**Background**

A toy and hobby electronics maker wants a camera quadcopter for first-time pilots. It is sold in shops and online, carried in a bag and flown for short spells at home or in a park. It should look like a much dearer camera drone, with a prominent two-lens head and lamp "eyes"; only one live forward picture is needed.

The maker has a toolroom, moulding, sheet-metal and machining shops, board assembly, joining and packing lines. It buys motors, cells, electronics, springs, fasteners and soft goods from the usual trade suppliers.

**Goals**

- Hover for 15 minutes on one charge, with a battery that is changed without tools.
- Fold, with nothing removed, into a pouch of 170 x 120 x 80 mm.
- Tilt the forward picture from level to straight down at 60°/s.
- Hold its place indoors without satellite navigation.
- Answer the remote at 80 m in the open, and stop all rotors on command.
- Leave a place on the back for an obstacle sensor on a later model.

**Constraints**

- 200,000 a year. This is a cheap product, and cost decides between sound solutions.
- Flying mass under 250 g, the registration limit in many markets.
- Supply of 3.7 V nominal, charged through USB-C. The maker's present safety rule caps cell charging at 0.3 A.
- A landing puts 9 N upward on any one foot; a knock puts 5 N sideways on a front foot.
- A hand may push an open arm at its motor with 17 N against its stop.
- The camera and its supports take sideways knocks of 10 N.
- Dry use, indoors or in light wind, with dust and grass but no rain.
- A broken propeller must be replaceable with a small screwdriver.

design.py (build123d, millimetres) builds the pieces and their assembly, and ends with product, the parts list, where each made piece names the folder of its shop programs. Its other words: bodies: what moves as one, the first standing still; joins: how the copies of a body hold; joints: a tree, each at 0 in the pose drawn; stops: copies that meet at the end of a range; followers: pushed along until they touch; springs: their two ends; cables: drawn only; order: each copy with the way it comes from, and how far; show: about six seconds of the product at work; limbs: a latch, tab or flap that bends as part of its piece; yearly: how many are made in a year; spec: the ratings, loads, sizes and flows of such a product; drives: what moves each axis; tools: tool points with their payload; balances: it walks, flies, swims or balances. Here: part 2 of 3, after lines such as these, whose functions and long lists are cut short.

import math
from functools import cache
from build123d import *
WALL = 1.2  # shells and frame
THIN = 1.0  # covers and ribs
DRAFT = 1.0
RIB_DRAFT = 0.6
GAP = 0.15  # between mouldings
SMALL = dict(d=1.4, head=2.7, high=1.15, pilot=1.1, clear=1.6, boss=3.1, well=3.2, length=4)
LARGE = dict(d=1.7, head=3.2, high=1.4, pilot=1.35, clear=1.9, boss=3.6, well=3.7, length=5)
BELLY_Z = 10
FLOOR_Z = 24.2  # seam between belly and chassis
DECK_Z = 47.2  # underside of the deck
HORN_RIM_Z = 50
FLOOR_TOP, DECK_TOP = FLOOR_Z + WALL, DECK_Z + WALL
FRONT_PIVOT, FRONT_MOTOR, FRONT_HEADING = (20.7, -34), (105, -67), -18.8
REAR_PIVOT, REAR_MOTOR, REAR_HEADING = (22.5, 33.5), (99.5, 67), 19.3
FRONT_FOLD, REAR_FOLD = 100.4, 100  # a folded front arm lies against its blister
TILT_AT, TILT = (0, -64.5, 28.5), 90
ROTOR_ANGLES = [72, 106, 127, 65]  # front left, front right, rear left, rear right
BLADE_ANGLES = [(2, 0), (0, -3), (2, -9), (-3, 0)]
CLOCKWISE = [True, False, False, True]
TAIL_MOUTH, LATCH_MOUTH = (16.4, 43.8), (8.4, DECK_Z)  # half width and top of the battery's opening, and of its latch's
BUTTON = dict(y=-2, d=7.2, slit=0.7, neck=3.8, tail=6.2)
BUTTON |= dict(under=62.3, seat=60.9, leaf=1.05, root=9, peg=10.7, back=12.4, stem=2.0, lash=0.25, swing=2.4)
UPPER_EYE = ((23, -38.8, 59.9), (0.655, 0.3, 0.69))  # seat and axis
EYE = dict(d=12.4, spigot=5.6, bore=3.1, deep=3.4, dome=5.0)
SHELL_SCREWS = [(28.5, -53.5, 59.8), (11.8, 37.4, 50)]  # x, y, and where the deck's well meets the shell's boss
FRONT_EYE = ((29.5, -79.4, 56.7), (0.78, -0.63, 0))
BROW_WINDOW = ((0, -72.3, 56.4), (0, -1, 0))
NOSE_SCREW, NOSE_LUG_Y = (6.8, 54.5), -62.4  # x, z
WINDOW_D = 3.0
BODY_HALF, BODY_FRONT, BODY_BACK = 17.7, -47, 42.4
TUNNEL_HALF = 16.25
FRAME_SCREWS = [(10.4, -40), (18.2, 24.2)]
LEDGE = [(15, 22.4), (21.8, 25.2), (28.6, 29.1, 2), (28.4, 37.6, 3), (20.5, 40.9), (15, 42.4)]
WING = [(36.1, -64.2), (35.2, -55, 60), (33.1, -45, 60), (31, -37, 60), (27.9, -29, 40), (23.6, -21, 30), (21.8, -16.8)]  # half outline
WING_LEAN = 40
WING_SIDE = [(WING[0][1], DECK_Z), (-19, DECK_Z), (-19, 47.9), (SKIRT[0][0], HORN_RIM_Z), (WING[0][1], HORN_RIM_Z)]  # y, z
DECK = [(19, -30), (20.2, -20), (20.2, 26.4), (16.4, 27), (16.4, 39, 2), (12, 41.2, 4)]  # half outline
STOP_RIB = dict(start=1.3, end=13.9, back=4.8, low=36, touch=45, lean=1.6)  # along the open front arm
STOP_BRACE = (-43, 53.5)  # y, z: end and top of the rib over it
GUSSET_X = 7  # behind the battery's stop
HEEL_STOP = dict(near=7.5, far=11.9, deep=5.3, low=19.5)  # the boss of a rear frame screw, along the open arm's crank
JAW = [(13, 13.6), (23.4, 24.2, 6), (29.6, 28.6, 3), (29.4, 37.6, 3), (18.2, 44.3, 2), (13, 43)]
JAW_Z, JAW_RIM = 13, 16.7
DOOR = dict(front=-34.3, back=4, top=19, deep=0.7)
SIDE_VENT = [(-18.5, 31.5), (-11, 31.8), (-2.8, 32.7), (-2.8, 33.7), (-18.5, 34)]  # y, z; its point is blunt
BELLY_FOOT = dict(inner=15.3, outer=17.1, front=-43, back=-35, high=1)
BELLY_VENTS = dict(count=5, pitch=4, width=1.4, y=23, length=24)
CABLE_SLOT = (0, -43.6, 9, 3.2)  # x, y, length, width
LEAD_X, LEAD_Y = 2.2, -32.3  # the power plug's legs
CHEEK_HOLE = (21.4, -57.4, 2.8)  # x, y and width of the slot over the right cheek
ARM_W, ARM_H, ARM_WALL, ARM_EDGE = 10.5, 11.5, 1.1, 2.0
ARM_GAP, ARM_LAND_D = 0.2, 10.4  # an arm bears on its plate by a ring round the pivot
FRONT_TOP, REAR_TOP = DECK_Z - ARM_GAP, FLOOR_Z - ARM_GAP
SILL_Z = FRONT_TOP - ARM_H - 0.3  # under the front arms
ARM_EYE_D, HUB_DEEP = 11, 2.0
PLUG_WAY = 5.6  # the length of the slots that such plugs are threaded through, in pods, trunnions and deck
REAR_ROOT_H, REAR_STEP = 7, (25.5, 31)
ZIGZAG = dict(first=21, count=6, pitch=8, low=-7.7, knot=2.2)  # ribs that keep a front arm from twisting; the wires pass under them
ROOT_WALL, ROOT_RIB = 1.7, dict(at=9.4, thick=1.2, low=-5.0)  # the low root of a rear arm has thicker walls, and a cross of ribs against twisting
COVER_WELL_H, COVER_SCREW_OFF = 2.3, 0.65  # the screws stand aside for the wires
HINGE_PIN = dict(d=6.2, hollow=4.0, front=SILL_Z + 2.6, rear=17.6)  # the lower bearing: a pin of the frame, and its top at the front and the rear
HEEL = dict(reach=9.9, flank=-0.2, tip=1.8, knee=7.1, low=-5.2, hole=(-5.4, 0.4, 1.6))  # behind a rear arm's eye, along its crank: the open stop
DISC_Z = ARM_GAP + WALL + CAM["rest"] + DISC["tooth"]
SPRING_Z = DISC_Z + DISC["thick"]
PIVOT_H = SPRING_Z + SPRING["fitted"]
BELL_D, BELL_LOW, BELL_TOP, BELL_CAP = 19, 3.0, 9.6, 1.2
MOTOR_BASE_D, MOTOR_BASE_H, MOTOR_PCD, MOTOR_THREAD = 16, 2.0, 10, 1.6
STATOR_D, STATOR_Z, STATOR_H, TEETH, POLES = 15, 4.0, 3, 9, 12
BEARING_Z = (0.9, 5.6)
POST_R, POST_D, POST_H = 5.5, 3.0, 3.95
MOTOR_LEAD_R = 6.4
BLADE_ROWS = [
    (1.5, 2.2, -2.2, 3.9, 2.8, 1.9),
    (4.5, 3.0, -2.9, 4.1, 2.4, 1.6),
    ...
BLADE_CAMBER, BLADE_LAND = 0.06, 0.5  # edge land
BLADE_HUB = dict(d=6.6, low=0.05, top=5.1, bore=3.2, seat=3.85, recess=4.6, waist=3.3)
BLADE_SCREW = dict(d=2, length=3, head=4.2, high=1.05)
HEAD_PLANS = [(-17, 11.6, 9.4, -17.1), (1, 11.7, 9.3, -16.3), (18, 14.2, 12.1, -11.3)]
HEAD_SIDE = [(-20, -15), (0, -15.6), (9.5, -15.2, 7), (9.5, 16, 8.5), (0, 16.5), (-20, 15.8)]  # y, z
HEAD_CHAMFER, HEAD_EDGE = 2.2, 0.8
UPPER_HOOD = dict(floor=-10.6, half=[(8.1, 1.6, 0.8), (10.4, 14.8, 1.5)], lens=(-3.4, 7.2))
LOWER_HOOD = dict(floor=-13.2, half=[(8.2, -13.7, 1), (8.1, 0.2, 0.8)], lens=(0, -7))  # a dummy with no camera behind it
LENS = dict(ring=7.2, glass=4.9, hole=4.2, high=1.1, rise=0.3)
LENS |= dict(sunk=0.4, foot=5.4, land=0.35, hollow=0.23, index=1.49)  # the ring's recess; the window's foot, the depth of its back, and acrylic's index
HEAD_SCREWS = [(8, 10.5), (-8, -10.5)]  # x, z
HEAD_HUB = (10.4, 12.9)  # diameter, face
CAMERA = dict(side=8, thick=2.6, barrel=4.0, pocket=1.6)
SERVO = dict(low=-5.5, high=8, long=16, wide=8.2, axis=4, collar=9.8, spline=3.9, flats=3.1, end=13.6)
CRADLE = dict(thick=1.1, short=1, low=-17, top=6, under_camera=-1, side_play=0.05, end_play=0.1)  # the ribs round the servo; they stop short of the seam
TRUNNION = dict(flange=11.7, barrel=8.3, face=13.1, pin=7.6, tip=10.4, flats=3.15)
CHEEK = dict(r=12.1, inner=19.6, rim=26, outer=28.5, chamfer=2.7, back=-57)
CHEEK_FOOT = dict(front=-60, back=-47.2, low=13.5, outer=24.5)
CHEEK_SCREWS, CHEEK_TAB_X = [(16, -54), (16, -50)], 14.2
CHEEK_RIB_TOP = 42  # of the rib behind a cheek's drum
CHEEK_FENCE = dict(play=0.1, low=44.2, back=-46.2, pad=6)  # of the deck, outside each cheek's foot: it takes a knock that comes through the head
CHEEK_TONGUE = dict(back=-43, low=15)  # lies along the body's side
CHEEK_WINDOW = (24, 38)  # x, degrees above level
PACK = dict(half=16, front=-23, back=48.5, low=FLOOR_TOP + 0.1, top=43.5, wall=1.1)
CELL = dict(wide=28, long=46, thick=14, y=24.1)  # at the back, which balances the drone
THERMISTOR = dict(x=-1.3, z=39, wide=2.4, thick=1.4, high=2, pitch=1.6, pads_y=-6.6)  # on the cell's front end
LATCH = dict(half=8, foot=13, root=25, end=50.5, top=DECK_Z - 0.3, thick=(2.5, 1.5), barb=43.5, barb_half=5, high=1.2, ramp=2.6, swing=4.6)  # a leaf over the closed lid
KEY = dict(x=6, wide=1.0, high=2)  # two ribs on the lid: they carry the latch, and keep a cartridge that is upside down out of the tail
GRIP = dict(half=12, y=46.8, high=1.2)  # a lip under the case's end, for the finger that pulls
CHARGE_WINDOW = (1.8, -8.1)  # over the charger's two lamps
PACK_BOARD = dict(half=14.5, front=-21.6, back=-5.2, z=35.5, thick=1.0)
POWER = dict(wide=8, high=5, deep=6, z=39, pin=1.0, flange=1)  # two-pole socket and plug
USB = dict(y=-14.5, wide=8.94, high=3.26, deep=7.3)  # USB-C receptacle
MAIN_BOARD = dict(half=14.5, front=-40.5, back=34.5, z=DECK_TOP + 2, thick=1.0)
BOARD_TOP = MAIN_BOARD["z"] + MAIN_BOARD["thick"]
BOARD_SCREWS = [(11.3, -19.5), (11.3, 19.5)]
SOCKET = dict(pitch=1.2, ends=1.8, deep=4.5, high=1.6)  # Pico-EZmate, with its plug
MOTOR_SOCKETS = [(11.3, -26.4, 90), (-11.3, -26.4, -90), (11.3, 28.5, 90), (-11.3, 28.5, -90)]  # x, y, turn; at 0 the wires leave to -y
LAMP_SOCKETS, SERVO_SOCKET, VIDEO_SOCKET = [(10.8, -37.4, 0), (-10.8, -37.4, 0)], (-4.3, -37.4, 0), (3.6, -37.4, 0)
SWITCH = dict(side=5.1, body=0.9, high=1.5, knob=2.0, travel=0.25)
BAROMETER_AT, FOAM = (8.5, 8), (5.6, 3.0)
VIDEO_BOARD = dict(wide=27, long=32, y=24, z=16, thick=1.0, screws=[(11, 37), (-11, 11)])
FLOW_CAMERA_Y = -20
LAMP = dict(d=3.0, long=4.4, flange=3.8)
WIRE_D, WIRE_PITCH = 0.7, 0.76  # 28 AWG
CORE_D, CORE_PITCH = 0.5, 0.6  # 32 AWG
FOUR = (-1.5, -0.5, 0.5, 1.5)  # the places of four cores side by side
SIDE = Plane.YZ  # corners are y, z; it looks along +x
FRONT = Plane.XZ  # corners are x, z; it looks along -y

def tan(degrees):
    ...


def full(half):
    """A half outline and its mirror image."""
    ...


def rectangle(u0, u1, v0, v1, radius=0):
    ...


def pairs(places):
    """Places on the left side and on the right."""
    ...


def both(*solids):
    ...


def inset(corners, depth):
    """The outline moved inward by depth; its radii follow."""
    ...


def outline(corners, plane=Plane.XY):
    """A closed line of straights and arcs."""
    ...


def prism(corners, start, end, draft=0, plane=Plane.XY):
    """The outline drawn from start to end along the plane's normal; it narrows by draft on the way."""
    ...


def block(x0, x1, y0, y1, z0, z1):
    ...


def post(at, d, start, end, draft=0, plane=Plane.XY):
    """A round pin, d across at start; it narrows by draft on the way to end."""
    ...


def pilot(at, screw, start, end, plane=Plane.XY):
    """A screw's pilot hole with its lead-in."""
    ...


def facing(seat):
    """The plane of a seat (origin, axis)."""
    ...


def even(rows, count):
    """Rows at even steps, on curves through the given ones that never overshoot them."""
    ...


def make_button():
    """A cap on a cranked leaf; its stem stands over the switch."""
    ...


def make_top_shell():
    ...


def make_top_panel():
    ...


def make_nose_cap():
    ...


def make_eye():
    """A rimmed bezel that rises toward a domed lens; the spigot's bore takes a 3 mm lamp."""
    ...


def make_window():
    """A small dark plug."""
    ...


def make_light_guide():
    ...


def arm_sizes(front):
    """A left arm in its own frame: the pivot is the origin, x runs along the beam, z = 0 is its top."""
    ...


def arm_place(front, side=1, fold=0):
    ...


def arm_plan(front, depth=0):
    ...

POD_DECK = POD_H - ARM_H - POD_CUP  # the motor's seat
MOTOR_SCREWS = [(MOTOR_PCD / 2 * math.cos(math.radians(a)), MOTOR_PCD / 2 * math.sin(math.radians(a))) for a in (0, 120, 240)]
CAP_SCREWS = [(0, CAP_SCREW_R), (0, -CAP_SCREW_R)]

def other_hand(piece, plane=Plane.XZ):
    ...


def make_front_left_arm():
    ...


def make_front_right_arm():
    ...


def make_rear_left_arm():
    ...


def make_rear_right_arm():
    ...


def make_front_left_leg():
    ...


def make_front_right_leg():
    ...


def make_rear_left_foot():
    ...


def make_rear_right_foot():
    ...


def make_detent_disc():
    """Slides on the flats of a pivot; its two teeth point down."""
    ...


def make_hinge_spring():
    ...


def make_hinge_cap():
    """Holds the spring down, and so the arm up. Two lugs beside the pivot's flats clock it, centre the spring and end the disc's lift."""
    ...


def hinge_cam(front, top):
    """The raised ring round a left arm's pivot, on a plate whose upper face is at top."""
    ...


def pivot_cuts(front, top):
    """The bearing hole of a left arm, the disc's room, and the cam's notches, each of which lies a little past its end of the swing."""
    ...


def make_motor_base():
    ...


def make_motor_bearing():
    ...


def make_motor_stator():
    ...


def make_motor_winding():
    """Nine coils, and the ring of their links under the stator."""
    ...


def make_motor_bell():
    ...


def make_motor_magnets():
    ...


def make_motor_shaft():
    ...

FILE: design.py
def blade_lines(row, steps=8):
    """The camber line of one section, from the leading edge, and its half thickness."""
    x, lead, trail, high, low, thick = row
    shares = [(1 - math.cos(math.pi * k / steps)) / 2 for k in range(steps + 1)]
    line = [Vector(x, lead + (trail - lead) * s, high + (low - high) * s + 4 * BLADE_CAMBER * (lead - trail) * s * (1 - s)) for s in shares]
    return line, [Vector(0, 0, (BLADE_LAND + (thick - BLADE_LAND) * math.sin(math.pi * s ** 0.7) ** 0.8 * (0 < s < 1)) / 2) for s in shares]


def blade_rows():
    return even(BLADE_ROWS, 24)


@cache
def make_anticlockwise_blade():
    h, sections = BLADE_HUB, []
    for row in blade_rows():
        line, half = blade_lines(row)
        upper, lower = ([p + t * way for p, t in zip(line, half)] for way in (1, -1))
        skins = [Edge.make_spline(side, parameters=list(range(len(side)))) for side in (upper, lower[::-1])]
        sections.append(Wire([skins[0], Edge.make_line(upper[-1], lower[-1]), skins[1], Edge.make_line(lower[0], upper[0])]))
    with BuildPart() as blade:
        with BuildSketch(Plane.XZ):
            Polygon((0, h["low"]), (h["d"] / 2 - 0.1, h["low"]), (h["d"] / 2, h["waist"]), (h["d"] / 2 - 0.03, h["top"] - 0.3), (h["d"] / 2 - 0.3, h["top"]), (0, h["top"]), align=None)
        revolve(axis=Axis.Z)
        add(Solid.make_loft(sections))
        add(post((0, 0), h["bore"], -1, 6) + post((0, 0), h["recess"], h["seat"], 6) + post((0, 0), h["bore"] + 0.6, h["low"], h["low"] + 0.4, 45), mode=Mode.SUBTRACT)
    return blade.part


def make_clockwise_blade():
    return other_hand(make_anticlockwise_blade())


# ---------------------------------------------------------------- chassis, deck and belly
BULKHEAD = (PACK["front"] - 0.2 - WALL, PACK["front"] - 0.2)  # the battery's stop, which carries its plug


def hinge_pin(at, foot, top):
    """The lower bearing of an arm, with its lead-in."""
    pin = post(at, HINGE_PIN["d"], top, foot, -RIB_DRAFT)
    return pin.chamfer(0.3, None, pin.edges().sort_by(Axis.Z)[-1:])


def heel_stop():
    """The boss that the heel of the open left rear arm lies against."""
    s = HEEL_STOP
    face = HEEL["flank"] + (REAR_ROOT_H + ARM_GAP) * tan(DRAFT) - 0.02
    plan = [(-s["near"], face, 0.4), (-s["far"], face, 0.8), (-s["far"], face - s["deep"], 2.1), (-s["near"], face - s["deep"], 2.1)]
    return Location(REAR_PIVOT, REAR_HEADING + arm_sizes(False)["crank"]) * prism(plan, FLOOR_Z, s["low"], DRAFT)


def side_vent(end=BODY_HALF + 1):
    return prism(SIDE_VENT, TUNNEL_HALF - 0.2, end, -DRAFT, SIDE)


BELLY_SEATS = [(*FRAME_SCREWS[0], FLOOR_Z), (*FRAME_SCREWS[1], HEEL_STOP["low"])]  # where the belly's wells meet the chassis


def make_chassis():
    """Floor and walls of the battery tunnel, with the ledges and stops of the rear arms and the pins under the front ones."""
    plan = full([(BODY_HALF, BODY_FRONT, 2), (BODY_HALF, BODY_BACK - 1.4), (BODY_HALF - 2, BODY_BACK)])
    room = full([(TUNNEL_HALF, BODY_FRONT + BODY_HALF - TUNNEL_HALF, 0.6), (TUNNEL_HALF, 60)])
    (hinge_x, hinge_y), plug = FRONT_PIVOT, POWER
    with BuildPart() as chassis:
        add(prism(plan, FLOOR_Z, DECK_Z, RIB_DRAFT))
        add(prism(room, FLOOR_TOP, DECK_Z + 1, -RIB_DRAFT), mode=Mode.SUBTRACT)
        add(both(prism(rectangle(15, 20, REAR_PIVOT[1] - 5.2, 50), FLOOR_TOP, DECK_Z + 1, -RIB_DRAFT)), mode=Mode.SUBTRACT)  # room for the rear discs
        add(both(prism(LEDGE, FLOOR_Z, FLOOR_TOP), hinge_cam(False, FLOOR_TOP)))
        add(both(prism(rectangle(12, 22, hinge_y - 6.5, hinge_y + 9), SILL_Z, DECK_Z + 1, -RIB_DRAFT)), mode=Mode.SUBTRACT)  # the front arms swing in these
        add(both(hinge_pin(FRONT_PIVOT, FLOOR_Z, HINGE_PIN["front"]), prism(rectangle(BODY_HALF - 0.7, hinge_x, hinge_y - 2.7, hinge_y + 2.7), SILL_Z, FLOOR_Z, -RIB_DRAFT)))
        add(prism(rectangle(0.7 - BODY_HALF, BODY_HALF - 0.7, hinge_y - THIN / 2, hinge_y + THIN / 2), SILL_Z, FLOOR_Z + 0.5, -RIB_DRAFT))  # ties the two posts
        add(both(prism(rectangle(GUSSET_X - THIN / 2, GUSSET_X + THIN / 2, hinge_y, BULKHEAD[0] + 0.4), SILL_Z, FLOOR_Z + 0.5, -RIB_DRAFT)))
        add(both(post(FRONT_PIVOT, HINGE_PIN["hollow"], HINGE_PIN["front"], FLOOR_Z - 1, RIB_DRAFT), side_vent()), mode=Mode.SUBTRACT)
        bulkhead = prism(rectangle(-10, 10, BULKHEAD[0] - 0.16, BULKHEAD[1] + 0.16), FLOOR_TOP, plug["z"] + plug["high"] / 2, RIB_DRAFT)
        add(bulkhead.chamfer(0.3, None, bulkhead.faces().sort_by(Axis.Z)[-1].edges()))
        half, top = plug["wide"] / 2 + 0.1, plug["z"] + plug["high"] / 2
        slot = full([(half, top - plug["high"] - 0.1), (half + 0.05, top - 0.6), (half + 0.65, top), (half + 0.7, top + 1)])
        add(prism(slot, -BULKHEAD[1] - 0.5, -BULKHEAD[0] + 0.5, plane=FRONT), mode=Mode.SUBTRACT)  # the plug drops into it
        add([post(at, LARGE["boss"], DECK_Z, FLOOR_Z, -RIB_DRAFT) for at in pairs(FRAME_SCREWS)])
        add(both(heel_stop()))
        add([pilot(at, LARGE, start, start + way) for *at, z in pairs(BELLY_SEATS) for start, way in ((DECK_Z, -5), (z, 5))], mode=Mode.SUBTRACT)
        add(both(block(15.4, 16.4, -36, 14, FLOOR_Z - 1, FLOOR_Z)))  # lips inside the belly's rim
        add(both(*pivot_cuts(False, FLOOR_TOP)), mode=Mode.SUBTRACT)
        with BuildSketch(Plane.XY.offset(FLOOR_Z)):  # cable way, screwdriver holes and air windows
            with Locations(CABLE_SLOT[:2]):
                SlotOverall(*CABLE_SLOT[2:])
            with Locations(*pairs([SHELL_SCREWS[1][:2]])):
                Circle(2.5)
            with Locations((0, -9), (0, 12)):
                RectangleRounded(22, 18, 3)
        extrude(amount=WALL, mode=Mode.SUBTRACT)
    return chassis.part


def stop_rib():
    """The shoulder that an open front arm lies against. It leans, so that it is met near its root, and a web ties it to the tube of a screw."""
    s, (x, y, _) = STOP_RIB, SHELL_SCREWS[0]
    side = arm_sizes(True)["pod"][1] - ARM_W / 2 + (s["touch"] - FRONT_TOP + ARM_H + 0.5) * tan(DRAFT)
    face = side - (s["touch"] - s["low"]) * tan(s["lean"]) - 0.02
    plan = [(s["start"], face), (s["end"], face, 0.4), (s["end"], face - s["back"]), (s["end"] - WALL, face - s["back"]), (s["end"] - WALL, face - WALL), (s["start"], face - WALL)]
    rib = arm_place(True) * prism(plan, s["low"] - FRONT_TOP, DECK_Z + 0.5 - FRONT_TOP, -s["lean"])
    return rib.fuse(post((x, y), LARGE["well"] + 2 * WALL + 0.2, s["low"], DECK_Z + 0.5, -RIB_DRAFT))


def cheek_fence():
    """Sets the cheek's place, and so the head's end play. Its pad, on the tube of a screw, reaches down toward the tilt axis."""
    f, (x, y, _) = CHEEK_FENCE, SHELL_SCREWS[0]
    face = CHEEK_FOOT["outer"] + f["play"]
    fence = prism(rectangle(face, face + WALL, CHEEK_FOOT["front"], f["back"]), DECK_Z, f["low"], RIB_DRAFT)
    pad = prism(rectangle(face, x - 1.5, y - f["pad"] / 2, y + f["pad"] / 2), DECK_Z, STOP_RIB["low"], RIB_DRAFT)
    return [rib.chamfer(0.5, None, rib.faces().sort_by(Axis.Z)[0].edges().sort_by(Axis.X)[:1]) for rib in (fence, pad)]


def wing(depth):
    """The dished underside of the horns."""
    half = [(WING[0][0] + 1.5, -80), *WING[1:], (WING[-1][0] - 3, -5)]
    half[-2] = (*half[-2], 0)
    return prism(inset(full(half), depth / math.cos(math.radians(WING_LEAN)) - tan(WING_LEAN)), HORN_RIM_Z + 1, DECK_Z + depth, WING_LEAN)


def make_deck():
    """Roofs the battery, carries the board and the front arms, and closes the horns from below."""
    b = MAIN_BOARD
    with BuildPart() as deck:
        add(wing(0) & prism(WING_SIDE, -50, 50, plane=SIDE))
        add(wing(WALL), mode=Mode.SUBTRACT)
        add(prism(full(DECK), DECK_Z, DECK_TOP))
        add(both(stop_rib(), *cheek_fence(), hinge_cam(True, DECK_TOP)))
        (x, y, _), (end, top) = SHELL_SCREWS[0], STOP_BRACE
        add(both(prism(rectangle(x - THIN / 2, x + THIN / 2, y, end), top, DECK_Z + 0.5, -RIB_DRAFT)))  # braces the stop against a well
        add(both(prism(rectangle(9.5, 9.5 + WALL, FRAME_SCREWS[0][1] + 2.2, 30), TAIL_MOUTH[1], DECK_Z, -DRAFT)))  # guide the battery, and stiffen the deck between the hinges
        add([post(at, LARGE["well"] + 2 * ARM_WALL, z, DECK_Z + 0.5, -RIB_DRAFT) for *at, z in pairs(SHELL_SCREWS)])
        add([post(at, LARGE["well"], z - WALL, STOP_RIB["low"] - 1, -RIB_DRAFT) + post(at, LARGE["clear"], z - 2, z + 1) for *at, z in pairs(SHELL_SCREWS)], mode=Mode.SUBTRACT)
        add([post(at, SMALL["boss"], DECK_TOP, b["z"]) for at in pairs(BOARD_SCREWS)])
        add(post((0, BUTTON["y"]), 2, DECK_TOP, b["z"]))  # backs the switch
        add([pilot(at, SMALL, b["z"], DECK_Z - 0.1) for at in pairs(BOARD_SCREWS)], mode=Mode.SUBTRACT)
        add([post(at, SMALL["boss"], DECK_TOP, DECK_TOP + 2.4) for at in pairs(CHEEK_SCREWS)])
        add([pilot(at, SMALL, DECK_Z, DECK_Z + 5) for at in pairs(CHEEK_SCREWS)], mode=Mode.SUBTRACT)
        x, z = NOSE_SCREW
        lug = [(x - 3, DECK_TOP), (x + 3, DECK_TOP), (x + 2.6, z + 2), (x + 1.05, z + 2), (x + 0.95, z - 1, 0.9), (x - 0.95, z - 1, 0.9), (x - 1.05, z + 2), (x - 2.6, z + 2)]
        taper = prism(rectangle(0, 20, NOSE_LUG_Y - 0.07, NOSE_LUG_Y + WALL + 0.07), DECK_TOP - 0.5, z + 3, RIB_DRAFT)
        add(both(prism(lug, 55, 65, plane=FRONT) & taper))
        add(both(*pivot_cuts(True, DECK_TOP)), mode=Mode.SUBTRACT)
        with BuildSketch(Plane.XY.offset(DECK_Z)):
            with Locations(*pairs(FRAME_SCREWS)):
                Circle(LARGE["clear"] / 2)
            with Locations(CABLE_SLOT[:2]):
                SlotOverall(*CABLE_SLOT[2:])
            with Locations((0, LEAD_Y + 7)):  # the power plug comes down through it with the board
                RectangleRounded(POWER["wide"] + 2 * POWER["flange"] + 1, 16.4, 1.5)
            with Locations((-CHEEK_HOLE[0], CHEEK_HOLE[1])):
                RectangleRounded(CHEEK_HOLE[2], PLUG_WAY, 0.6)
            with Locations((0, -10)):
                RectangleRounded(13, 8, 3)
            with Locations((0, 9), (0, 24)):
                RectangleRounded(15, 12, 3)
        extrude(amount=WALL, mode=Mode.SUBTRACT)
    return deck.part


def belly_skin(share):
    """The belly, less a share of its walls: the tub's are thin, the jaws' are not."""
    depth, top = share * THIN, FLOOR_Z + share
    tub = prism(inset(full([(BODY_HALF - 0.2, BODY_FRONT, 2.5), (BODY_HALF - 0.2, BODY_BACK + 0.8, 3)]), depth), top, BELLY_Z + depth, 1.5)
    tub = tub.fillet(1.9 - depth, tub.faces().sort_by(Axis.Z)[0].edges())
    door = rectangle(BODY_HALF - 0.2 - (FLOOR_Z - DOOR["top"]) * tan(1.5) - DOOR["deep"], 25, DOOR["front"], DOOR["back"])
    tub = tub.cut(*both(prism(inset(door, -depth), DOOR["top"] + depth, BELLY_Z - 1, -1.5)))  # a sunk panel in each side
    return tub.fuse(*both(prism(inset(JAW, share * WALL), top, JAW_Z + share * WALL, 1.5)))


def belly_wells(depth, low):
    """Tubes for the four screws; the rear ones stand out as two small feet."""
    return [post(at, LARGE["well"] + 2 * depth, z - WALL + depth * WALL / THIN, low, -RIB_DRAFT) for *at, z in pairs(BELLY_SEATS)]


def arm_shadow(fold, low, high):
    """The room that the rear left arm's root takes at that angle of its swing."""
    lean = (ARM_H + 0.5 - REAR_ROOT_H) * tan(DRAFT)
    root = prism(arm_plan(False, lean - 0.02), low, high, -RIB_DRAFT) & prism(rectangle(-10, 22, -20, 20), low, high, -RIB_DRAFT)
    return Pos(0, 0, -REAR_TOP) * arm_place(False, fold=fold) * root


def jaw_mouth():
    """The opening in a jaw that a rear arm swings in. Its front wall stops the folded arm; its back wall stays clear of the open one."""
    x, y = REAR_PIVOT
    return [arm_shadow(fold, JAW_RIM, FLOOR_Z + 1) for fold in (-5, REAR_FOLD)] + [post(REAR_PIVOT, ARM_EYE_D + 0.6, JAW_RIM, FLOOR_Z + 1, -DRAFT), prism(rectangle(x + 2, x + 12, y - 6, y + 6), JAW_RIM, FLOOR_Z + 1, -DRAFT)]


def camera_pocket(plane, floor):
    """Walls that centre and clock a camera module, with their lead-in; the plane is the outer face of the floor."""
    half, top = CAMERA["side"] / 2 + 0.1, floor + CAMERA["pocket"]
    inside = rectangle(-half, half, -half, half)
    return prism(inset(inside, -WALL), THIN / 2, top, plane=plane).cut(prism(inside, floor, top, plane=plane), prism(inside, top - 0.3, top, -45, plane))


def make_belly():
    v, vents, foot = VIDEO_BOARD, BELLY_VENTS, BELLY_FOOT
    floor, jaw_floor = BELLY_Z + THIN, JAW_Z + WALL
    with BuildPart() as belly:
        add(belly_skin(0))
        add(both(prism(rectangle(foot["inner"], foot["outer"], foot["front"], foot["back"], 0.6), BELLY_Z + 2, BELLY_Z - foot["high"], 1.5)))
        add(belly_skin(1), mode=Mode.SUBTRACT)
        add(belly_wells(THIN, BELLY_Z + 0.5))
        add([*belly_wells(0, 0), *(post(at, LARGE["clear"], z - 2, z + 1) for *at, z in pairs(BELLY_SEATS))], mode=Mode.SUBTRACT)
        add(both(*jaw_mouth()), mode=Mode.SUBTRACT)
        add(both(hinge_pin(REAR_PIVOT, jaw_floor, HINGE_PIN["rear"])))
        add(both(post(REAR_PIVOT, HINGE_PIN["hollow"], HINGE_PIN["rear"], jaw_floor, RIB_DRAFT)), mode=Mode.SUBTRACT)
        add([post(at, SMALL["boss"], v["z"], floor - 0.5, -DRAFT) for at in v["screws"]])
        add([pilot(at, SMALL, v["z"], floor) for at in v["screws"]], mode=Mode.SUBTRACT)
        add(camera_pocket(Plane((0, FLOW_CAMERA_Y, BELLY_Z)), THIN))
        with BuildSketch(Plane.XY.offset(BELLY_Z)):
            with Locations((0, FLOW_CAMERA_Y)):
                Circle(CAMERA["barrel"] / 2 + 0.3)
            with Locations((0, vents["y"])):
                with GridLocations(vents["pitch"], 0, vents["count"], 1):
                    SlotOverall(vents["length"], vents["width"], rotation=90)
        extrude(amount=THIN, mode=Mode.SUBTRACT)
    return belly.part


# ---------------------------------------------------------------- camera head and cheeks
@cache
def head_skin(depth):
    plans = []
    for z, half, hood, y in HEAD_PLANS:
        side = half - 0.3
        corners = full([(hood, y), (side, y + HEAD_CHAMFER), (half, 0), (side, 12)])
        plans.append(outline(inset(corners, depth), Plane.XY.offset(z)))
    solid = (Solid.make_loft(plans, ruled=True) & prism(inset(HEAD_SIDE, depth), -20, 20, plane=SIDE)).solid()
    return solid if depth else solid.fillet(HEAD_EDGE, [e for e in solid.edges() if abs(e.center().Z) > 10 and e.start_point().Z * e.end_point().Z > 50])


def hood(size, more=0):
    return prism(inset(full(size["half"]), -more), -size["floor"] - more, 22, -DRAFT, FRONT)


def head_room(depth):
    """The hollow of the head; the hoods are solid rims ahead of the lens floors."""
    step = (UPPER_HOOD["half"][0][1] + LOWER_HOOD["half"][1][1]) / 2 - 0.6 - depth * 0.5
    upper, lower = UPPER_HOOD["floor"] + depth, LOWER_HOOD["floor"] + depth
    return head_skin(depth) - prism([(-30, -30), (lower, -30), (lower, step), (upper, step + 0.1), (upper, 30), (-30, 30)], -20, 20, plane=SIDE)


def servo_cradle(x, way):
    """A notched rib that holds the servo by its side and ends; way is 1 in the front half, where the camera goes in above one of them."""
    s, c = SERVO, CRADLE
    top = c["under_camera"] if way > 0 and x < 0 else c["top"]
    rib = prism(rectangle(x - c["thick"] / 2, x + c["thick"] / 2, c["low"], top), way * c["short"], way * 14, -RIB_DRAFT, FRONT)
    notch = rectangle(s["low"], s["high"], s["axis"] - s["long"] - c["end_play"], s["axis"] + c["end_play"])
    return rib - prism(notch, way * (s["wide"] / 2 + c["side_play"]), 0, -RIB_DRAFT, FRONT)


@cache
def head_case():
    s, pin = SERVO, TRUNNION["pin"]
    ribs = [servo_cradle(x, way) for x in (s["low"] + 2, s["high"] - 2) for way in (1, -1)]
    stops = [prism(rectangle(s["low"] - 1.3, s["low"] - 0.2, -7.4, -4.4), s["wide"] / 2 - 2, 14, -RIB_DRAFT, FRONT)]
    bosses = [post(at, SMALL["boss"], 0, 14, -DRAFT, FRONT) for at in HEAD_SCREWS] + [post(at, SMALL["well"] + 2 * THIN - 0.2, 0, -14, -DRAFT, FRONT) for at in HEAD_SCREWS]
    with BuildPart() as case:
        add(head_skin(0))
        add(both(post((0, 0), HEAD_HUB[0], 9, HEAD_HUB[1], plane=SIDE)))
        add(head_room(THIN).cut(*ribs, *stops, *bosses), mode=Mode.SUBTRACT)
        add(both(post((0, 0), pin + 0.25, 9, 15, plane=SIDE)), mode=Mode.SUBTRACT)
    return case.part


def lens_seat(size):
    """The floor of a lens ring's recess; it looks ahead."""
    x, z = size["lens"]
    return Plane((x, size["floor"] + LENS["sunk"], z), x_dir=(1, 0, 0), z_dir=(0, -1, 0))


def make_camera_front():
    with BuildPart() as front:
        add(head_case())
        split(bisect_by=FRONT, keep=Keep.TOP)
        add(camera_pocket(lens_seat(UPPER_HOOD).reverse(), WALL))
        add(post((0, 0), LENS["ring"] + 2 * THIN, -THIN / 2, -WALL, plane=lens_seat(LOWER_HOOD)))  # keeps the wall behind the recess
        for size in (UPPER_HOOD, LOWER_HOOD):
            add(hood(size), mode=Mode.SUBTRACT)
            add([post((0, 0), LENS["ring"] + 0.1, 0, 1, plane=lens_seat(size)), post((0, 0), LENS["hole"], 1, -WALL - 0.1, plane=lens_seat(size))], mode=Mode.SUBTRACT)
        add([pilot(at, SMALL, 0, 5, FRONT) for at in HEAD_SCREWS], mode=Mode.SUBTRACT)
    return front.part


def make_camera_back():
    with BuildPart() as back:
        add(head_case())
        split(bisect_by=FRONT, keep=Keep.BOTTOM)
        add([post(at, SMALL["well"], -THIN, -14, -DRAFT, FRONT) + post(at, SMALL["clear"], 1, -2, plane=FRONT) for at in HEAD_SCREWS], mode=Mode.SUBTRACT)
    return back.part


def make_lens_ring():
    """Lies in the hood's recess; its conical bore centres the window and holds it down."""
    r, glass, foot, high = LENS["ring"] / 2, LENS["glass"] / 2 + 0.05, LENS["foot"] / 2 + 0.05, LENS["high"] + LENS["sunk"]
    with BuildPart() as ring:
        with BuildSketch(Plane.XZ):
            Polygon((foot, 0), (r - 0.1, 0), (r, 0.1), (r, high - 0.2), (r - 0.2, high), (glass + 0.2, high), (glass, high - 0.2), (foot, LENS["land"]), align=None)
        revolve(axis=Axis.Z)
    return ring.part


def make_lens_window():
    """A dome without optical power: its hollow back undoes what its front does, so that the camera's own focus holds."""
    r, foot, high, rise, hollow = LENS["glass"] / 2, LENS["foot"] / 2, LENS["high"] + LENS["sunk"], LENS["rise"], LENS["hollow"]
    front = (r ** 2 + rise ** 2) / (2 * rise)
    back = front - (high + rise - hollow) * (1 - 1 / LENS["index"])
    clear = math.sqrt(hollow * (2 * back - hollow))
    with BuildPart() as window:
        with BuildSketch(Plane.XZ):
            with BuildLine():
                Polyline((clear, 0), (foot, 0), (foot, LENS["land"]), (r, high - 0.2), (r, high))
                RadiusArc((r, high), (0, high + rise), -front)
                Line((0, high + rise), (0, hollow))
                RadiusArc((0, hollow), (clear, 0), back)
            make_face()
        revolve(axis=Axis.Z)
    return window.part


def cheek_plan(radius, back=CHEEK["back"] - TILT_AT[1]):
    """The side of a cheek, about the tilt axis."""
    return [(-radius, -radius, radius - 0.05), (back, -radius), (back, radius), (-radius, radius, radius - 0.05)]

def cheek_skin(depth):
    c, f = CHEEK, CHEEK_FOOT
    side = SIDE.shift_origin((0, *TILT_AT[1:]))
    plan, back = inset(cheek_plan(c["r"]), depth), cheek_plan(c["r"])[1][0] - depth
    narrow = inset(plan, c["chamfer"])
    narrow = [narrow[0], (back - 0.3, narrow[1][1]), (back - 0.3, narrow[2][1]), narrow[3]]
    levels = [(plan, c["inner"] - depth), (inset(plan, 0.15), c["rim"] - depth * 0.4), (narrow, c["outer"] - depth)]
    drum = Solid.make_loft([outline(corners, side.offset(x)) for corners, x in levels], ruled=True)
    return drum.fuse(prism(inset(rectangle(f["front"], f["back"], f["low"], DECK_Z), depth), c["inner"] - depth, f["outer"] - depth, DRAFT, SIDE))


def cheek_window_seat():
    x, angle = CHEEK_WINDOW
    way = Vector(0, -math.cos(math.radians(angle)), math.sin(math.radians(angle)))
    return tuple(Vector(x, *TILT_AT[1:]) + way * (CHEEK["r"] - 0.2)), tuple(way)


def cheek_notch():
    """The cable way in a cheek's top."""
    f = CHEEK_FOOT
    return prism(rectangle(f["front"] + WALL + 0.1, CHEEK_SCREWS[0][1] - 2.1, DECK_Z - 2, DECK_Z + 1), CHEEK["inner"] - 1, f["outer"] - WALL - 0.2, DRAFT, SIDE)


@cache
def make_left_cheek():
    c, f = CHEEK, CHEEK_FOOT
    with BuildPart() as cheek:
        add(cheek_skin(0))
        add(prism(rectangle(c["back"] - WALL, c["back"] + 0.05, f["low"] + 0.2, CHEEK_RIB_TOP), f["outer"] - 0.5, c["outer"], DRAFT, SIDE))
        add(cheek_skin(WALL), mode=Mode.SUBTRACT)
        with BuildSketch(Plane.XY.offset(DECK_Z - WALL)):  # tab for the two screws
            Polygon(*(p[:2] for p in rectangle(CHEEK_TAB_X, c["inner"], CHEEK_SCREWS[0][1] - 2, f["back"])), align=None)
            with Locations(*((x - 2, y) for x, y in CHEEK_SCREWS)):
                SlotCenterToCenter(4, SMALL["clear"], mode=Mode.SUBTRACT)
        extrude(amount=WALL)
        # A web stiffens the tab and backs onto the body's front; the tongue takes a knock from the side.
        add(prism(rectangle(f["back"] - WALL, f["back"], FLOOR_Z, DECK_Z - WALL / 2), c["inner"], CHEEK_TAB_X, RIB_DRAFT, SIDE))
        add(prism(rectangle(f["back"] - WALL, CHEEK_TONGUE["back"], CHEEK_TONGUE["low"], SILL_Z), c["inner"], BODY_HALF + GAP, RIB_DRAFT, SIDE))
        add(cheek_notch(), mode=Mode.SUBTRACT)
        add(post((0, 0), WINDOW_D + 0.1, 1, -2, plane=facing(cheek_window_seat())), mode=Mode.SUBTRACT)
    return cheek.part


def make_right_cheek():
    return other_hand(make_left_cheek(), Plane.YZ)


def make_trunnion():
    """Closes a cheek and carries the head on its pin. Its z is the tilt axis, outward. The bore keys the servo's output, or passes the leads with their plugs."""
    t, seat = TRUNNION, CHEEK["inner"]
    with BuildPart() as trunnion:
        add(prism(cheek_plan(t["flange"], t["barrel"] + 0.3), seat - 1.1, seat))
        add(post((0, 0), 2 * t["barrel"], seat - 0.5, t["face"], 2))
        add(post((0, 0), t["pin"], t["face"], t["tip"]))
        chamfer(trunnion.edges().sort_by(Axis.Z)[0], 0.3)
        add(post((0, 0), 2 * t["barrel"] - 2.2, seat + 0.1, t["face"] + 1.1, 2), mode=Mode.SUBTRACT)
        inner = CHEEK["r"] - WALL - GAP
        with BuildSketch(Plane.XY.offset(seat)):  # lips inside the cheek, which also clock it
            with Locations((0.5, inner - 0.5), (0.5, 0.5 - inner)):
                Rectangle(3, THIN)
            with Locations((0.7 - inner, 0)):
                Rectangle(THIN, 3)
        extrude(amount=1.2)
        with BuildSketch(Plane.XY.offset(t["tip"])):
            Circle(PLUG_WAY / 2)
            Rectangle(PLUG_WAY, t["flats"], mode=Mode.INTERSECT)
        extrude(amount=6, mode=Mode.SUBTRACT)
    return trunnion.part


def make_camera_module():
    """It looks along +z; z = 0 is the face that it is fixed by."""
    c = CAMERA
    with BuildPart() as camera:
        Box(c["side"], c["side"], c["thick"], align=(Align.CENTER, Align.CENTER, Align.MAX))
        add(post((0, 0), c["barrel"], 0, THIN - 0.1))
    return camera.part


def make_servo_case():
    s = SERVO
    with BuildPart() as case:
        add(prism(rectangle(-s["wide"] / 2, s["wide"] / 2, s["axis"] - s["long"], s["axis"], 0.8), s["low"], s["high"], plane=SIDE))
        add(post((0, 0), 7, s["high"], s["collar"], plane=SIDE))
        add(post((0, 0), s["spline"] + 0.1, s["high"] - 2, s["collar"], plane=SIDE), mode=Mode.SUBTRACT)
    return case.part


def make_servo_output():
    s = SERVO
    with BuildPart() as output:
        add(post((0, 0), s["spline"], s["high"] - 1.95, s["end"], plane=SIDE))
        chamfer(output.edges().sort_by(Axis.X)[-1], 0.3)
        add([block(s["collar"] + 0.2, 20, -3, 3, way * s["flats"] / 2, way * 3) for way in (1, -1)], mode=Mode.SUBTRACT)
    return output.part


# ---------------------------------------------------------------- battery
LID_Z = PACK["top"] - THIN
USB_Z = PACK_BOARD["z"] + PACK_BOARD["thick"]


def pack_plan(depth=0):
    return inset(rectangle(-PACK["half"], PACK["half"], PACK["front"], PACK["back"], 1.6), depth)


def pack_notches():
    """Openings in the case's rim for the power socket and the USB socket."""
    p = PACK
    return [
        prism(rectangle(-POWER["wide"] / 2 - 1.3, POWER["wide"] / 2 + 1.3, p["front"] - 2, p["front"] + 1.6), POWER["z"] - POWER["high"] / 2 - 0.2, 50, -DRAFT),
        prism(rectangle(p["half"] - 1.5, p["half"] + 2, USB["y"] - USB["wide"] / 2 - 0.2, USB["y"] + USB["wide"] / 2 + 0.2), USB_Z - 0.2, 50, -DRAFT),
    ]


def make_battery_case():
    p, b = PACK, PACK_BOARD
    with BuildPart() as case:
        add(prism(pack_plan(), LID_Z, p["low"], RIB_DRAFT))
        chamfer(case.faces().sort_by(Axis.Z)[0].edges(), 0.5)
        add(prism(pack_plan(p["wall"]), LID_Z + 0.1, p["low"] + p["wall"], RIB_DRAFT), mode=Mode.SUBTRACT)
        rib = prism(rectangle(12.5, 13.5, p["front"] + 0.7, b["back"] + 3), USB_Z, p["low"] + 0.5, -RIB_DRAFT)
        add(both(rib - block(10, 15, p["front"], b["back"] + GAP, b["z"], 50)))  # the board lies on these; their steps take the plug's push
        add(prism(rectangle(-GRIP["half"], GRIP["half"], GRIP["y"], GRIP["y"] + THIN, 0.4), p["low"], p["low"] - GRIP["high"]))
        add(pack_notches(), mode=Mode.SUBTRACT)
    return case.part


def key_ribs():
    half = KEY["wide"] / 2
    return both(block(KEY["x"] - half, KEY["x"] + half, PACK["front"] + 0.7, LATCH["root"] - THIN, PACK["top"], PACK["top"] + KEY["high"]))


def make_battery_lid():
    """Shuts the cell in, and leaves it 1.9 mm to swell."""
    p, b = PACK, PACK_BOARD
    with BuildPart() as lid:
        add(prism(pack_plan(), LID_Z, p["top"]))
        chamfer(lid.faces().sort_by(Axis.Z)[-1].edges(), 0.3)
        add(key_ribs())
        add(both(block(p["half"] - p["wall"] - 1.1, p["half"] - p["wall"] - 0.1, -5, 44, LID_Z - 1.2, LID_Z)))  # tongues that locate the weld
        add(block(p["half"] - THIN, p["half"] - 0.1, USB["y"] - USB["wide"] / 2, USB["y"] + USB["wide"] / 2, USB_Z + USB["high"] + 0.2, LID_Z))
        add([post(at, 1.6, USB_Z, LID_Z, -DRAFT) for at in ((13, b["back"] - 1), (-5, b["back"] - 1))])  # hold the board down
        add(post(CHARGE_WINDOW, WINDOW_D + 0.1, LID_Z, p["top"]), mode=Mode.SUBTRACT)
    return lid.part


def make_battery_latch():
    """Its foot straddles the lid's ribs. The barb catches 0.9 behind the tail's wall; pressed, the tab lands on the lid over the case's end wall."""
    k, seat = LATCH, PACK["top"]
    top, (root, tip), inner = k["top"], k["thick"], KEY["x"] + KEY["wide"] / 2 + 0.05
    with BuildPart() as latch:
        add(prism([(k["foot"], seat), (k["root"], seat), (k["root"], top - root, 0.6), (k["end"], top - tip), (k["end"], top, 0.5), (k["foot"], top)], -k["half"], k["half"], plane=SIDE))
        add(prism(rectangle(-k["half"], k["half"], k["foot"], k["end"], 1), seat, top, RIB_DRAFT), mode=Mode.INTERSECT)
        add(block(-inner, inner, k["foot"] - 1, k["root"] - THIN + 0.05, seat, seat + KEY["high"]), mode=Mode.SUBTRACT)
        add(prism([(k["barb"] - k["ramp"], top), (k["barb"], top), (k["barb"], top + k["high"]), (k["barb"] - 0.5, top + k["high"])], -k["barb_half"], k["barb_half"], plane=SIDE))
        add([block(1 - k["half"], k["half"] - 1, y, y + 0.8, top, top + 0.3) for y in (k["end"] - 1.4, k["end"] - 3.2)])  # grip
    return latch.part


def make_cell():
    with BuildPart() as cell:
        Box(CELL["wide"], CELL["long"], CELL["thick"], align=(Align.CENTER, Align.CENTER, Align.MIN))
        fillet(cell.edges().filter_by(Axis.Y), 2)
    return cell.part


def make_thermistor():
    """y = 0 is the face that lies on the cell."""
    t = THERMISTOR
    with BuildPart() as bead:
        Box(t["wide"], t["thick"], t["high"], align=(Align.CENTER, Align.MAX, Align.CENTER))
        fillet(bead.edges().filter_by(Axis.Y), 0.6)
    return bead.part


def make_battery_board():
    b = PACK_BOARD
    with BuildPart() as board:
        with BuildSketch():
            with Locations((0, (b["front"] + b["back"]) / 2)):
                RectangleRounded(2 * b["half"], b["back"] - b["front"], 1)
        extrude(amount=b["thick"])
    return board.part


def make_usb_socket():
    """USB Type-C receptacle; its mouth, 8.34 x 2.56, looks along +x from x = 0."""
    with BuildPart() as socket:
        with BuildSketch(SIDE):
            with Locations((0, USB["high"] / 2)):
                SlotOverall(USB["wide"], USB["high"])
        extrude(amount=-USB["deep"])
        with BuildSketch(SIDE):
            with Locations((0, USB["high"] / 2)):
                SlotOverall(8.34, 2.56)
                Rectangle(6.7, 0.7, mode=Mode.SUBTRACT)
        extrude(amount=-6.2, mode=Mode.SUBTRACT)
    return socket.part


def make_power_socket():
    p = POWER
    with BuildPart() as socket:
        add(block(-p["wide"] / 2, p["wide"] / 2, 0, p["deep"], -p["high"] / 2, p["high"] / 2))
        add([post(at, p["pin"] + 0.04, 0, -4.5, plane=FRONT) + post(at, p["pin"] + 0.8, 0, -0.4, 43, FRONT) for at in pairs([(LEAD_X, 0)])], mode=Mode.SUBTRACT)
    return socket.part


def make_power_plug():
    """Hangs from the main board by its two bent legs. Its flanges straddle the bulkhead, which takes the battery's push and pull; y = 0 is the face that meets the socket."""
    p = POWER
    half = p["wide"] / 2
    with BuildPart() as plug:
        add(block(-half, half, -5, 0, -p["high"] / 2, p["high"] / 2))
        add([block(-half - p["flange"], half + p["flange"], y, y + 0.8, -p["high"] / 2, p["high"] / 2) for y in (-0.8, -3.1)])
        for x in (LEAD_X, -LEAD_X):
            with BuildLine() as path:
                FilletPolyline((x, 4, 0), (x, LEAD_Y - PLUG_Y, 0), (x, LEAD_Y - PLUG_Y, BOARD_TOP + 0.8 - p["z"]), radius=1.5)
            with BuildSketch(Plane((x, 4, 0), z_dir=(0, -1, 0))):
                Circle(p["pin"] / 2)
            sweep(path=path.line)
    return plug.part


# ---------------------------------------------------------------- boards and small bought parts
def make_main_board():
    b = MAIN_BOARD
    with BuildPart() as board:
        with BuildSketch():
            with Locations((0, (b["front"] + b["back"]) / 2)):
                RectangleRounded(2 * b["half"], b["back"] - b["front"], 1.5)
            with Locations(*pairs(BOARD_SCREWS)):
                Circle(SMALL["clear"] / 2, mode=Mode.SUBTRACT)
            with Locations(*pairs([(LEAD_X, LEAD_Y)])):
                Circle(POWER["pin"] / 2 + 0.1, mode=Mode.SUBTRACT)
        extrude(amount=b["thick"])
    return board.part


def make_socket(poles):
    s = SOCKET
    with BuildPart() as socket:
        Box(poles * s["pitch"] + s["ends"], s["deep"], s["high"], align=(Align.CENTER, Align.CENTER, Align.MIN))
        with Locations((0, s["deep"] / 2, s["high"])):
            Box(1, 1, 0.8, mode=Mode.SUBTRACT)  # its key
    return socket.part


def make_switch():
    s = SWITCH
    with BuildPart() as switch:
        Box(s["side"], s["side"], s["body"], align=(Align.CENTER, Align.CENTER, Align.MIN))
        add(post((0, 0), s["knob"] + 0.1, 0.3, s["body"]), mode=Mode.SUBTRACT)
    return switch.part


def make_switch_plunger():
    s = SWITCH
    with BuildPart() as plunger:
        add(post((0, 0), s["knob"], 0.3 + s["travel"], s["high"]))
    return plunger.part


def make_barometer_foam():
    with BuildPart() as foam:
        Box(FOAM[0], FOAM[0], FOAM[1], align=(Align.CENTER, Align.CENTER, Align.MIN))
        Box(3.4, 3.4, 2.8, mode=Mode.SUBTRACT)
    return foam.part


def make_video_board():
    v = VIDEO_BOARD
    with BuildPart() as board:
        with BuildSketch():
            with Locations((0, v["y"])):
                RectangleRounded(v["wide"], v["long"], 1.5)
            with Locations(*v["screws"]):
                Circle(SMALL["clear"] / 2, mode=Mode.SUBTRACT)
        extrude(amount=v["thick"])
        add(block(-8, 8, v["y"] - 5, v["y"] + 11, v["thick"], v["thick"] + 1.8))  # shield over processor and radio
        add([block(x - 2, x + 2, v["y"] - 16, v["y"] - 12.5, v["thick"], v["thick"] + 1.8) for x in (-5, 0, 5)])  # sockets
    return board.part


def make_lamp():
    with BuildPart() as lamp:
        add(post((0, 0), LAMP["d"] - 0.05, 0, LAMP["long"] - 1))
        fillet(lamp.edges().sort_by(Axis.Z)[-1], 1.3)
        add(post((0, 0), LAMP["flange"], -1, 0))
    return lamp.part


def make_screw(d, length, head, high, point=True):
    """A pan head screw with a cross recess."""
    with BuildPart() as screw:
        with BuildSketch(Plane.XZ) as half:
            Polygon((0, -length), (0.15 if point else d * 0.38, -length), (d / 2, -length + d * (0.8 if point else 0.12)), (d / 2, 0), (head / 2, 0), (head / 2, high), (0, high), align=None)
            fillet(half.vertices().group_by(Axis.Y)[-1].sort_by(Axis.X)[-1], high * 0.5)
        revolve(axis=Axis.Z)
        arm, bar = head * 0.33, head * 0.065
        cross = prism(full([(bar, -arm), (bar, -bar), (arm, -bar), (arm, bar), (bar, bar), (bar, arm)]), high * 0.3, high)
        add(cross & post((0, 0), 2 * arm, high, 0, 35), mode=Mode.SUBTRACT)
    return screw.part


# ---------------------------------------------------------------- places
CORNERS = [("front left", True, 1), ("front right", True, -1), ("rear left", False, 1), ("rear right", False, -1)]
UNDER = Rot(180, 0, 0)  # a screw that goes in from below
FROM_BEHIND = Rot(-90, 0, 0)


def on_arm(front, side, x, y, z):
    return arm_place(front, side) * Pos(x, side * y, z)


def seats(seat):
    """A seat on the left side, and its mirror image."""
    return [facing([(side * v[0], *v[1:]) for v in seat]).location for side in (1, -1)]


MOTORS = [on_arm(front, side, *arm_sizes(front)["pod"], POD_DECK) for _, front, side in CORNERS]
BELLS = [Location(motor.position, (0, 0, angle)) for motor, angle in zip(MOTORS, ROTOR_ANGLES)]
POSTS = [[bell * Rot(0, 0, turn) * Pos(POST_R, 0, BELL_TOP) for turn in (0, 180)] for bell in BELLS]
BLADES = [[place * Rot(0, 0, angle) for place, angle in zip(pair, angles)] for pair, angles in zip(POSTS, BLADE_ANGLES)]
HINGES = [arm_place(front, side) * Rot(0, 0, side * arm_sizes(front)["crank"]) for _, front, side in CORNERS]
HEAD = Pos(*TILT_AT)
LENSES = [HEAD * lens_seat(size).location for size in (UPPER_HOOD, LOWER_HOOD)]
TRUNNIONS = [HEAD * Plane((0, 0, 0), x_dir=(0, 1, 0), z_dir=(side, 0, 0)).location for side in (1, -1)]
PLUG_Y = sum(BULKHEAD) / 2 + 1.55
CELL_FRONT = CELL["y"] - CELL["long"] / 2
LAMPS = [eye * Pos(0, 0, -EYE["deep"]) for eye in seats(FRONT_EYE)]


def on_board(x, y, turn=0):
    return Location((x, y, BOARD_TOP), (0, 0, turn))


if __name__ == "__main__":
    small, large = (make_screw(s["d"], s["length"], s["head"], s["high"]) for s in (SMALL, LARGE))
    motor_screw = make_screw(MOTOR_THREAD, 3, 3.2, 1.3, point=False)
    blade_screw = make_screw(BLADE_SCREW["d"], BLADE_SCREW["length"], BLADE_SCREW["head"], BLADE_SCREW["high"], point=False)
    eye, window, trunnion, lamp, camera = make_eye(), make_window(), make_trunnion(), make_lamp(), make_camera_module()
    disc, spring, cap = make_detent_disc(), make_hinge_spring(), make_hinge_cap()
    base, bearing, stator, winding = make_motor_base(), make_motor_bearing(), make_motor_stator(), make_motor_winding()
    bell, magnets, shaft = make_motor_bell(), make_motor_magnets(), make_motor_shaft()
    clockwise, anticlockwise = make_clockwise_blade(), make_anticlockwise_blade()
    ring, glass, two_pole, three_pole = make_lens_ring(), make_lens_window(), make_socket(2), make_socket(3)
    assembly = Compound(children=[
        Location() * make_chassis(),  # Chassis-1
        Location() * make_deck(),  # Deck-1
        Location() * make_belly(),  # Belly-1
        Location() * make_top_shell(),  # Top shell-1
        Location() * make_top_panel(),  # Top panel-1
        Location() * make_nose_cap(),  # Nose cap-1
        Location() * make_light_guide(),  # Light guide-1
        Location() * make_button(),  # Button-1
        *[place * eye for place in seats(FRONT_EYE) + seats(UPPER_EYE)],  # Eye
        *[place * window for place in [facing(BROW_WINDOW).location, *seats(cheek_window_seat()), Pos(*CHARGE_WINDOW, PACK["top"])]],  # Window
        Location() * make_left_cheek(),  # Left cheek-1
        Location() * make_right_cheek(),  # Right cheek-1
        *[place * trunnion for place in TRUNNIONS],  # Trunnion
        HEAD * make_camera_front(),  # Camera front-1
        HEAD * make_camera_back(),  # Camera back-1
        *[place * ring for place in LENSES],  # Lens ring
        *[place * glass for place in LENSES],  # Lens window
        *[place * camera for place in (LENSES[0] * Pos(0, 0, -WALL), Pos(0, FLOW_CAMERA_Y, BELLY_Z + THIN) * UNDER)],  # Camera module
        HEAD * make_servo_case(),  # Servo case-1
        HEAD * make_servo_output(),  # Servo output-1
        arm_place(True, 1) * make_front_left_arm(),  # Front left arm-1
        arm_place(True, -1) * make_front_right_arm(),  # Front right arm-1
        arm_place(False, 1) * make_rear_left_arm(),  # Rear left arm-1
        arm_place(False, -1) * make_rear_right_arm(),  # Rear right arm-1
        arm_place(True, 1) * make_front_left_leg(),  # Front left leg-1
        arm_place(True, -1) * make_front_right_leg(),  # Front right leg-1
        arm_place(False, 1) * make_rear_left_foot(),  # Rear left foot-1
        arm_place(False, -1) * make_rear_right_foot(),  # Rear right foot-1
        *[place * Pos(0, 0, DISC_Z) * disc for place in HINGES],  # Detent disc
        *[place * Pos(0, 0, SPRING_Z) * spring for place in HINGES],  # Hinge spring
        *[place * Pos(0, 0, PIVOT_H) * cap for place in HINGES],  # Hinge cap
        *[place * base for place in MOTORS],  # Motor base
        *[place * Pos(0, 0, z) * bearing for place in MOTORS for z in BEARING_Z],  # Motor bearing
        *[place * stator for place in MOTORS],  # Motor stator
        *[place * winding for place in MOTORS],  # Motor winding
        *[place * bell for place in BELLS],  # Motor bell
        *[place * magnets for place in BELLS],  # Motor magnets
        *[place * shaft for place in BELLS],  # Motor shaft
        *[place * clockwise for pair, hand in zip(BLADES, CLOCKWISE) if hand for place in pair],  # Clockwise blade
        *[place * anticlockwise for pair, hand in zip(BLADES, CLOCKWISE) if not hand for place in pair],  # Anticlockwise blade
        *[place * Pos(0, 0, POST_H) * blade_screw for pair in POSTS for place in pair],  # Blade screw
        *[place * Pos(*at, -WALL) * UNDER * motor_screw for place in MOTORS for at in MOTOR_SCREWS],  # Motor screw
        *[place * Pos(*at, PIVOT_H + THIN) * small for place in HINGES for at in CAP_SCREWS],  # Small screw
        *[on_arm(front, side, *at, COVER_WELL_H - THIN - rim) * UNDER * small for _, front, side in CORNERS for at, rim in zip(arm_sizes(front)["screws"], (arm_sizes(front)["root"], ARM_H))],  # Small screw
        *[Pos(*at, DECK_Z - WALL) * UNDER * small for at in pairs(CHEEK_SCREWS)],  # Small screw
        *[Pos(*at, BOARD_TOP) * small for at in pairs(BOARD_SCREWS)],  # Small screw
        *[HEAD * Pos(x, THIN, z) * FROM_BEHIND * small for x, z in HEAD_SCREWS],  # Small screw
        *[Pos(*at, VIDEO_BOARD["z"] + VIDEO_BOARD["thick"]) * small for at in VIDEO_BOARD["screws"]],  # Small screw
        *[Pos(*at, DECK_TOP) * large for at in pairs(FRAME_SCREWS)],  # Large screw
        *[Pos(x, y, z - WALL) * UNDER * large for x, y, z in pairs(BELLY_SEATS)],  # Large screw
        *[Pos(x, y, z - WALL) * UNDER * large for x, y, z in pairs(SHELL_SCREWS)],  # Large screw
        *[Pos(x, NOSE_LUG_Y + WALL, z) * FROM_BEHIND * large for x, z in pairs([NOSE_SCREW])],  # Large screw
        Pos(0, 0, MAIN_BOARD["z"]) * make_main_board(),  # Main board-1
        *[on_board(*at) * three_pole for at in [*MOTOR_SOCKETS, SERVO_SOCKET]],  # Three-pole connector
        *[on_board(*at) * two_pole for at in LAMP_SOCKETS],  # Two-pole connector
        on_board(*VIDEO_SOCKET) * make_socket(4),  # Four-pole connector-1
        on_board(0, BUTTON["y"]) * make_switch(),  # Power switch-1
        on_board(0, BUTTON["y"]) * make_switch_plunger(),  # Switch plunger-1
        on_board(*BAROMETER_AT) * make_barometer_foam(),  # Barometer foam-1
        Pos(0, 0, VIDEO_BOARD["z"]) * make_video_board(),  # Video board-1
        *[place * lamp for place in LAMPS],  # Lamp
        Pos(0, PLUG_Y, POWER["z"]) * make_power_plug(),  # Power plug-1
        Location() * make_battery_case(),  # Battery case-1
        Location() * make_battery_lid(),  # Battery lid-1
        Location() * make_battery_latch(),  # Battery latch-1
        Pos(0, CELL["y"], PACK["low"] + PACK["wall"]) * make_cell(),  # Cell-1
        Pos(THERMISTOR["x"], CELL_FRONT, THERMISTOR["z"]) * make_thermistor(),  # Thermistor-1
        Pos(0, 0, PACK_BOARD["z"]) * make_battery_board(),  # Battery board-1
        Pos(0, PLUG_Y + 0.05, POWER["z"]) * make_power_socket(),  # Power socket-1
        Pos(PACK["half"] - 0.3, USB["y"], USB_Z) * make_usb_socket(),  # USB socket-1
    ])


# ---------------------------------------------------------------- the product
def copies(name, first, last=None):
    return [f"{name}-{n}" for n in range(first, (last or first) + 1)]


def point(place, *at):
    return [round(v, 3) for v in (place * Pos(*at)).position]


def cable(d, finish, corners):
    """A lead along straight runs (body, point), with bends of a little over three diameters' radius."""
    points, through = [Vector(p) for _, p in corners], []
    ways = [(b - a).normalized() for a, b in zip(points, points[1:])]
    for k, (body, _) in enumerate(corners):
        if k in (0, len(corners) - 1):
            stops = [(points[k], ways[min(k, len(ways) - 1)])]
        else:
            reach = max(3.2 * d * tan(ways[k - 1].get_angle(ways[k]) / 2), 0.8)
            stops = [(points[k] - ways[k - 1] * reach, ways[k - 1]), (points[k] + ways[k] * reach, ways[k])]
        through += [[body, [round(v, 2) for v in p], [round(v, 3) for v in way]] for p, way in stops]
    return {"d": d, "finish": finish, "through": through}


def socket_mouth(socket, pole=0):
    return point(on_board(*socket), pole * SOCKET["pitch"], -SOCKET["deep"] / 2, SOCKET["high"] / 2)


def phase_wire(n, pole):
    """From a motor's winding, along the arm's channel and up its pivot, to the board."""
    name, front, side = CORNERS[n]
    a, step = arm_sizes(front), pole * WIRE_PITCH
    (x, y), way = a["pod"], a["elbow"].normalized()
    lane, low = y - math.copysign(2.2, y) + step, ZIGZAG["low"] - 0.55
    root = low if front else ROOT_RIB["low"] - 0.5
    bore = (-way.Y * step, way.X * step)
    inside = [(x - MOTOR_LEAD_R + 0.5, y + step, POD_DECK + STATOR_Z - 1.1), (x - MOTOR_LEAD_R + 0.5, y + step, low), (x - 10, y + step, low), (x - 15, lane, low)]
    if front:
        inside += [(13, lane, root), (way.X * 6.4 + bore[0], way.Y * 6.4 + bore[1], root)]
    else:  # over the cover's step and well, then down under the root's ribs
        inside += [(38, lane, low), (27, lane, -4.3), (19.5, lane, -4.3), (15, lane, root), (a["elbow"].X * (1 - 2.2 / y) - step * tan(a["crank"] / 2), lane, root)]
    inside += [(*bore, root)]
    px, py, _ = point(on_arm(front, side, *bore, 0), 0, 0, 0)
    mouth = socket_mouth(MOTOR_SOCKETS[n], pole * side)
    over = a["floor"] + PIVOT_H + 3.2  # above the cap the wires are free to twist
    rise = [(px, py, over), (side * 19, mouth[1], over - 1), (side * 16, mouth[1], mouth[2])] if front else [(px, py, over - 1), (side * 19.3, 30.5 + step, over + 3), (side * 19, 29.5 + step, DECK_TOP + 0.5), (side * 16.8, mouth[1], mouth[2])]
    corners = [(f"{name} arm", point(on_arm(front, side, *p), 0, 0, 0)) for p in inside] + [("frame", p) for p in [*rise, mouth]]
    return cable(WIRE_D, ["red plastic", "black plastic", "yellow plastic"][pole + 1], corners)


def lamp_wire(n, pole):
    side, mouth = (1, -1)[n], socket_mouth(LAMP_SOCKETS[n], pole)
    run = [point(LAMPS[n], pole * 1.2, 0, -1), point(LAMPS[n], pole * 1.2, 0, -10), (side * 12.5 + pole * 1.2, -60, 54.5), (mouth[0], -46, mouth[2]), mouth]
    return cable(0.6, "red plastic" if pole > 0 else "black plastic", [("frame", p) for p in run])


def up_the_cheek(step, row):
    """Out through the right trunnion, and up the cheek to the top of the deck."""
    (_, y, z), (x, hole, _) = TILT_AT, CHEEK_HOLE
    return [(row - x - 2.6, y + step, z + row), (row - x, hole + step, z + 7), (row - x, hole + step, BOARD_TOP + 3 - 2 * row - step)]


VIDEO_FRONT, VIDEO_LEVEL = VIDEO_BOARD["y"] - VIDEO_BOARD["long"] / 2, VIDEO_BOARD["z"] + VIDEO_BOARD["thick"] + 0.9  # the mouths of its sockets


def to_video_board(x, socket_x):
    return [(x, CABLE_SLOT[1], VIDEO_LEVEL), (socket_x, FLOW_CAMERA_Y, VIDEO_LEVEL), (socket_x, VIDEO_FRONT, VIDEO_LEVEL)]


def on(body, run):
    return [(body, p) for p in run]


def core_colour(pole):
    return ["yellow plastic", "white plastic", "black plastic", "red plastic"][FOUR.index(pole)]


def servo_wire(pole):
    step, mouth, row = pole * CORE_PITCH, socket_mouth(SERVO_SOCKET, pole), 0.35
    run = on("camera head", [point(HEAD, SERVO["low"], step, row)]) + on("frame", [*up_the_cheek(step, row), (mouth[0], -47, mouth[2]), mouth])
    return cable(CORE_D, ["orange plastic", "black plastic", "red plastic"][pole + 1], run)


def camera_wire(pole):
    step, row, lens_z, over = pole * CORE_PITCH, -0.35, UPPER_HOOD["lens"][1], BOARD_TOP + 3.7
    in_head = [point(HEAD, SERVO["low"] - 0.9, y, z) for y, z in ((UPPER_HOOD["floor"] + LENS["sunk"] + WALL + CAMERA["thick"], lens_z + step), (step, lens_z + step), (step, row))]
    outside = [*up_the_cheek(step, row), (step - 1.5, -52, over), (step - 1.5, CABLE_SLOT[1], over), *to_video_board(step - 1.5, step - 5)]
    return cable(CORE_D, core_colour(pole), on("camera head", in_head) + on("frame", outside))


def video_wire(pole):
    step, mouth = pole * CORE_PITCH, socket_mouth(VIDEO_SOCKET, pole)
    run = [mouth, (2.6 + step, CABLE_SLOT[1], mouth[2]), *to_video_board(2.6 + step, 5 + step)]
    return cable(CORE_D, core_colour(pole), on("frame", run))
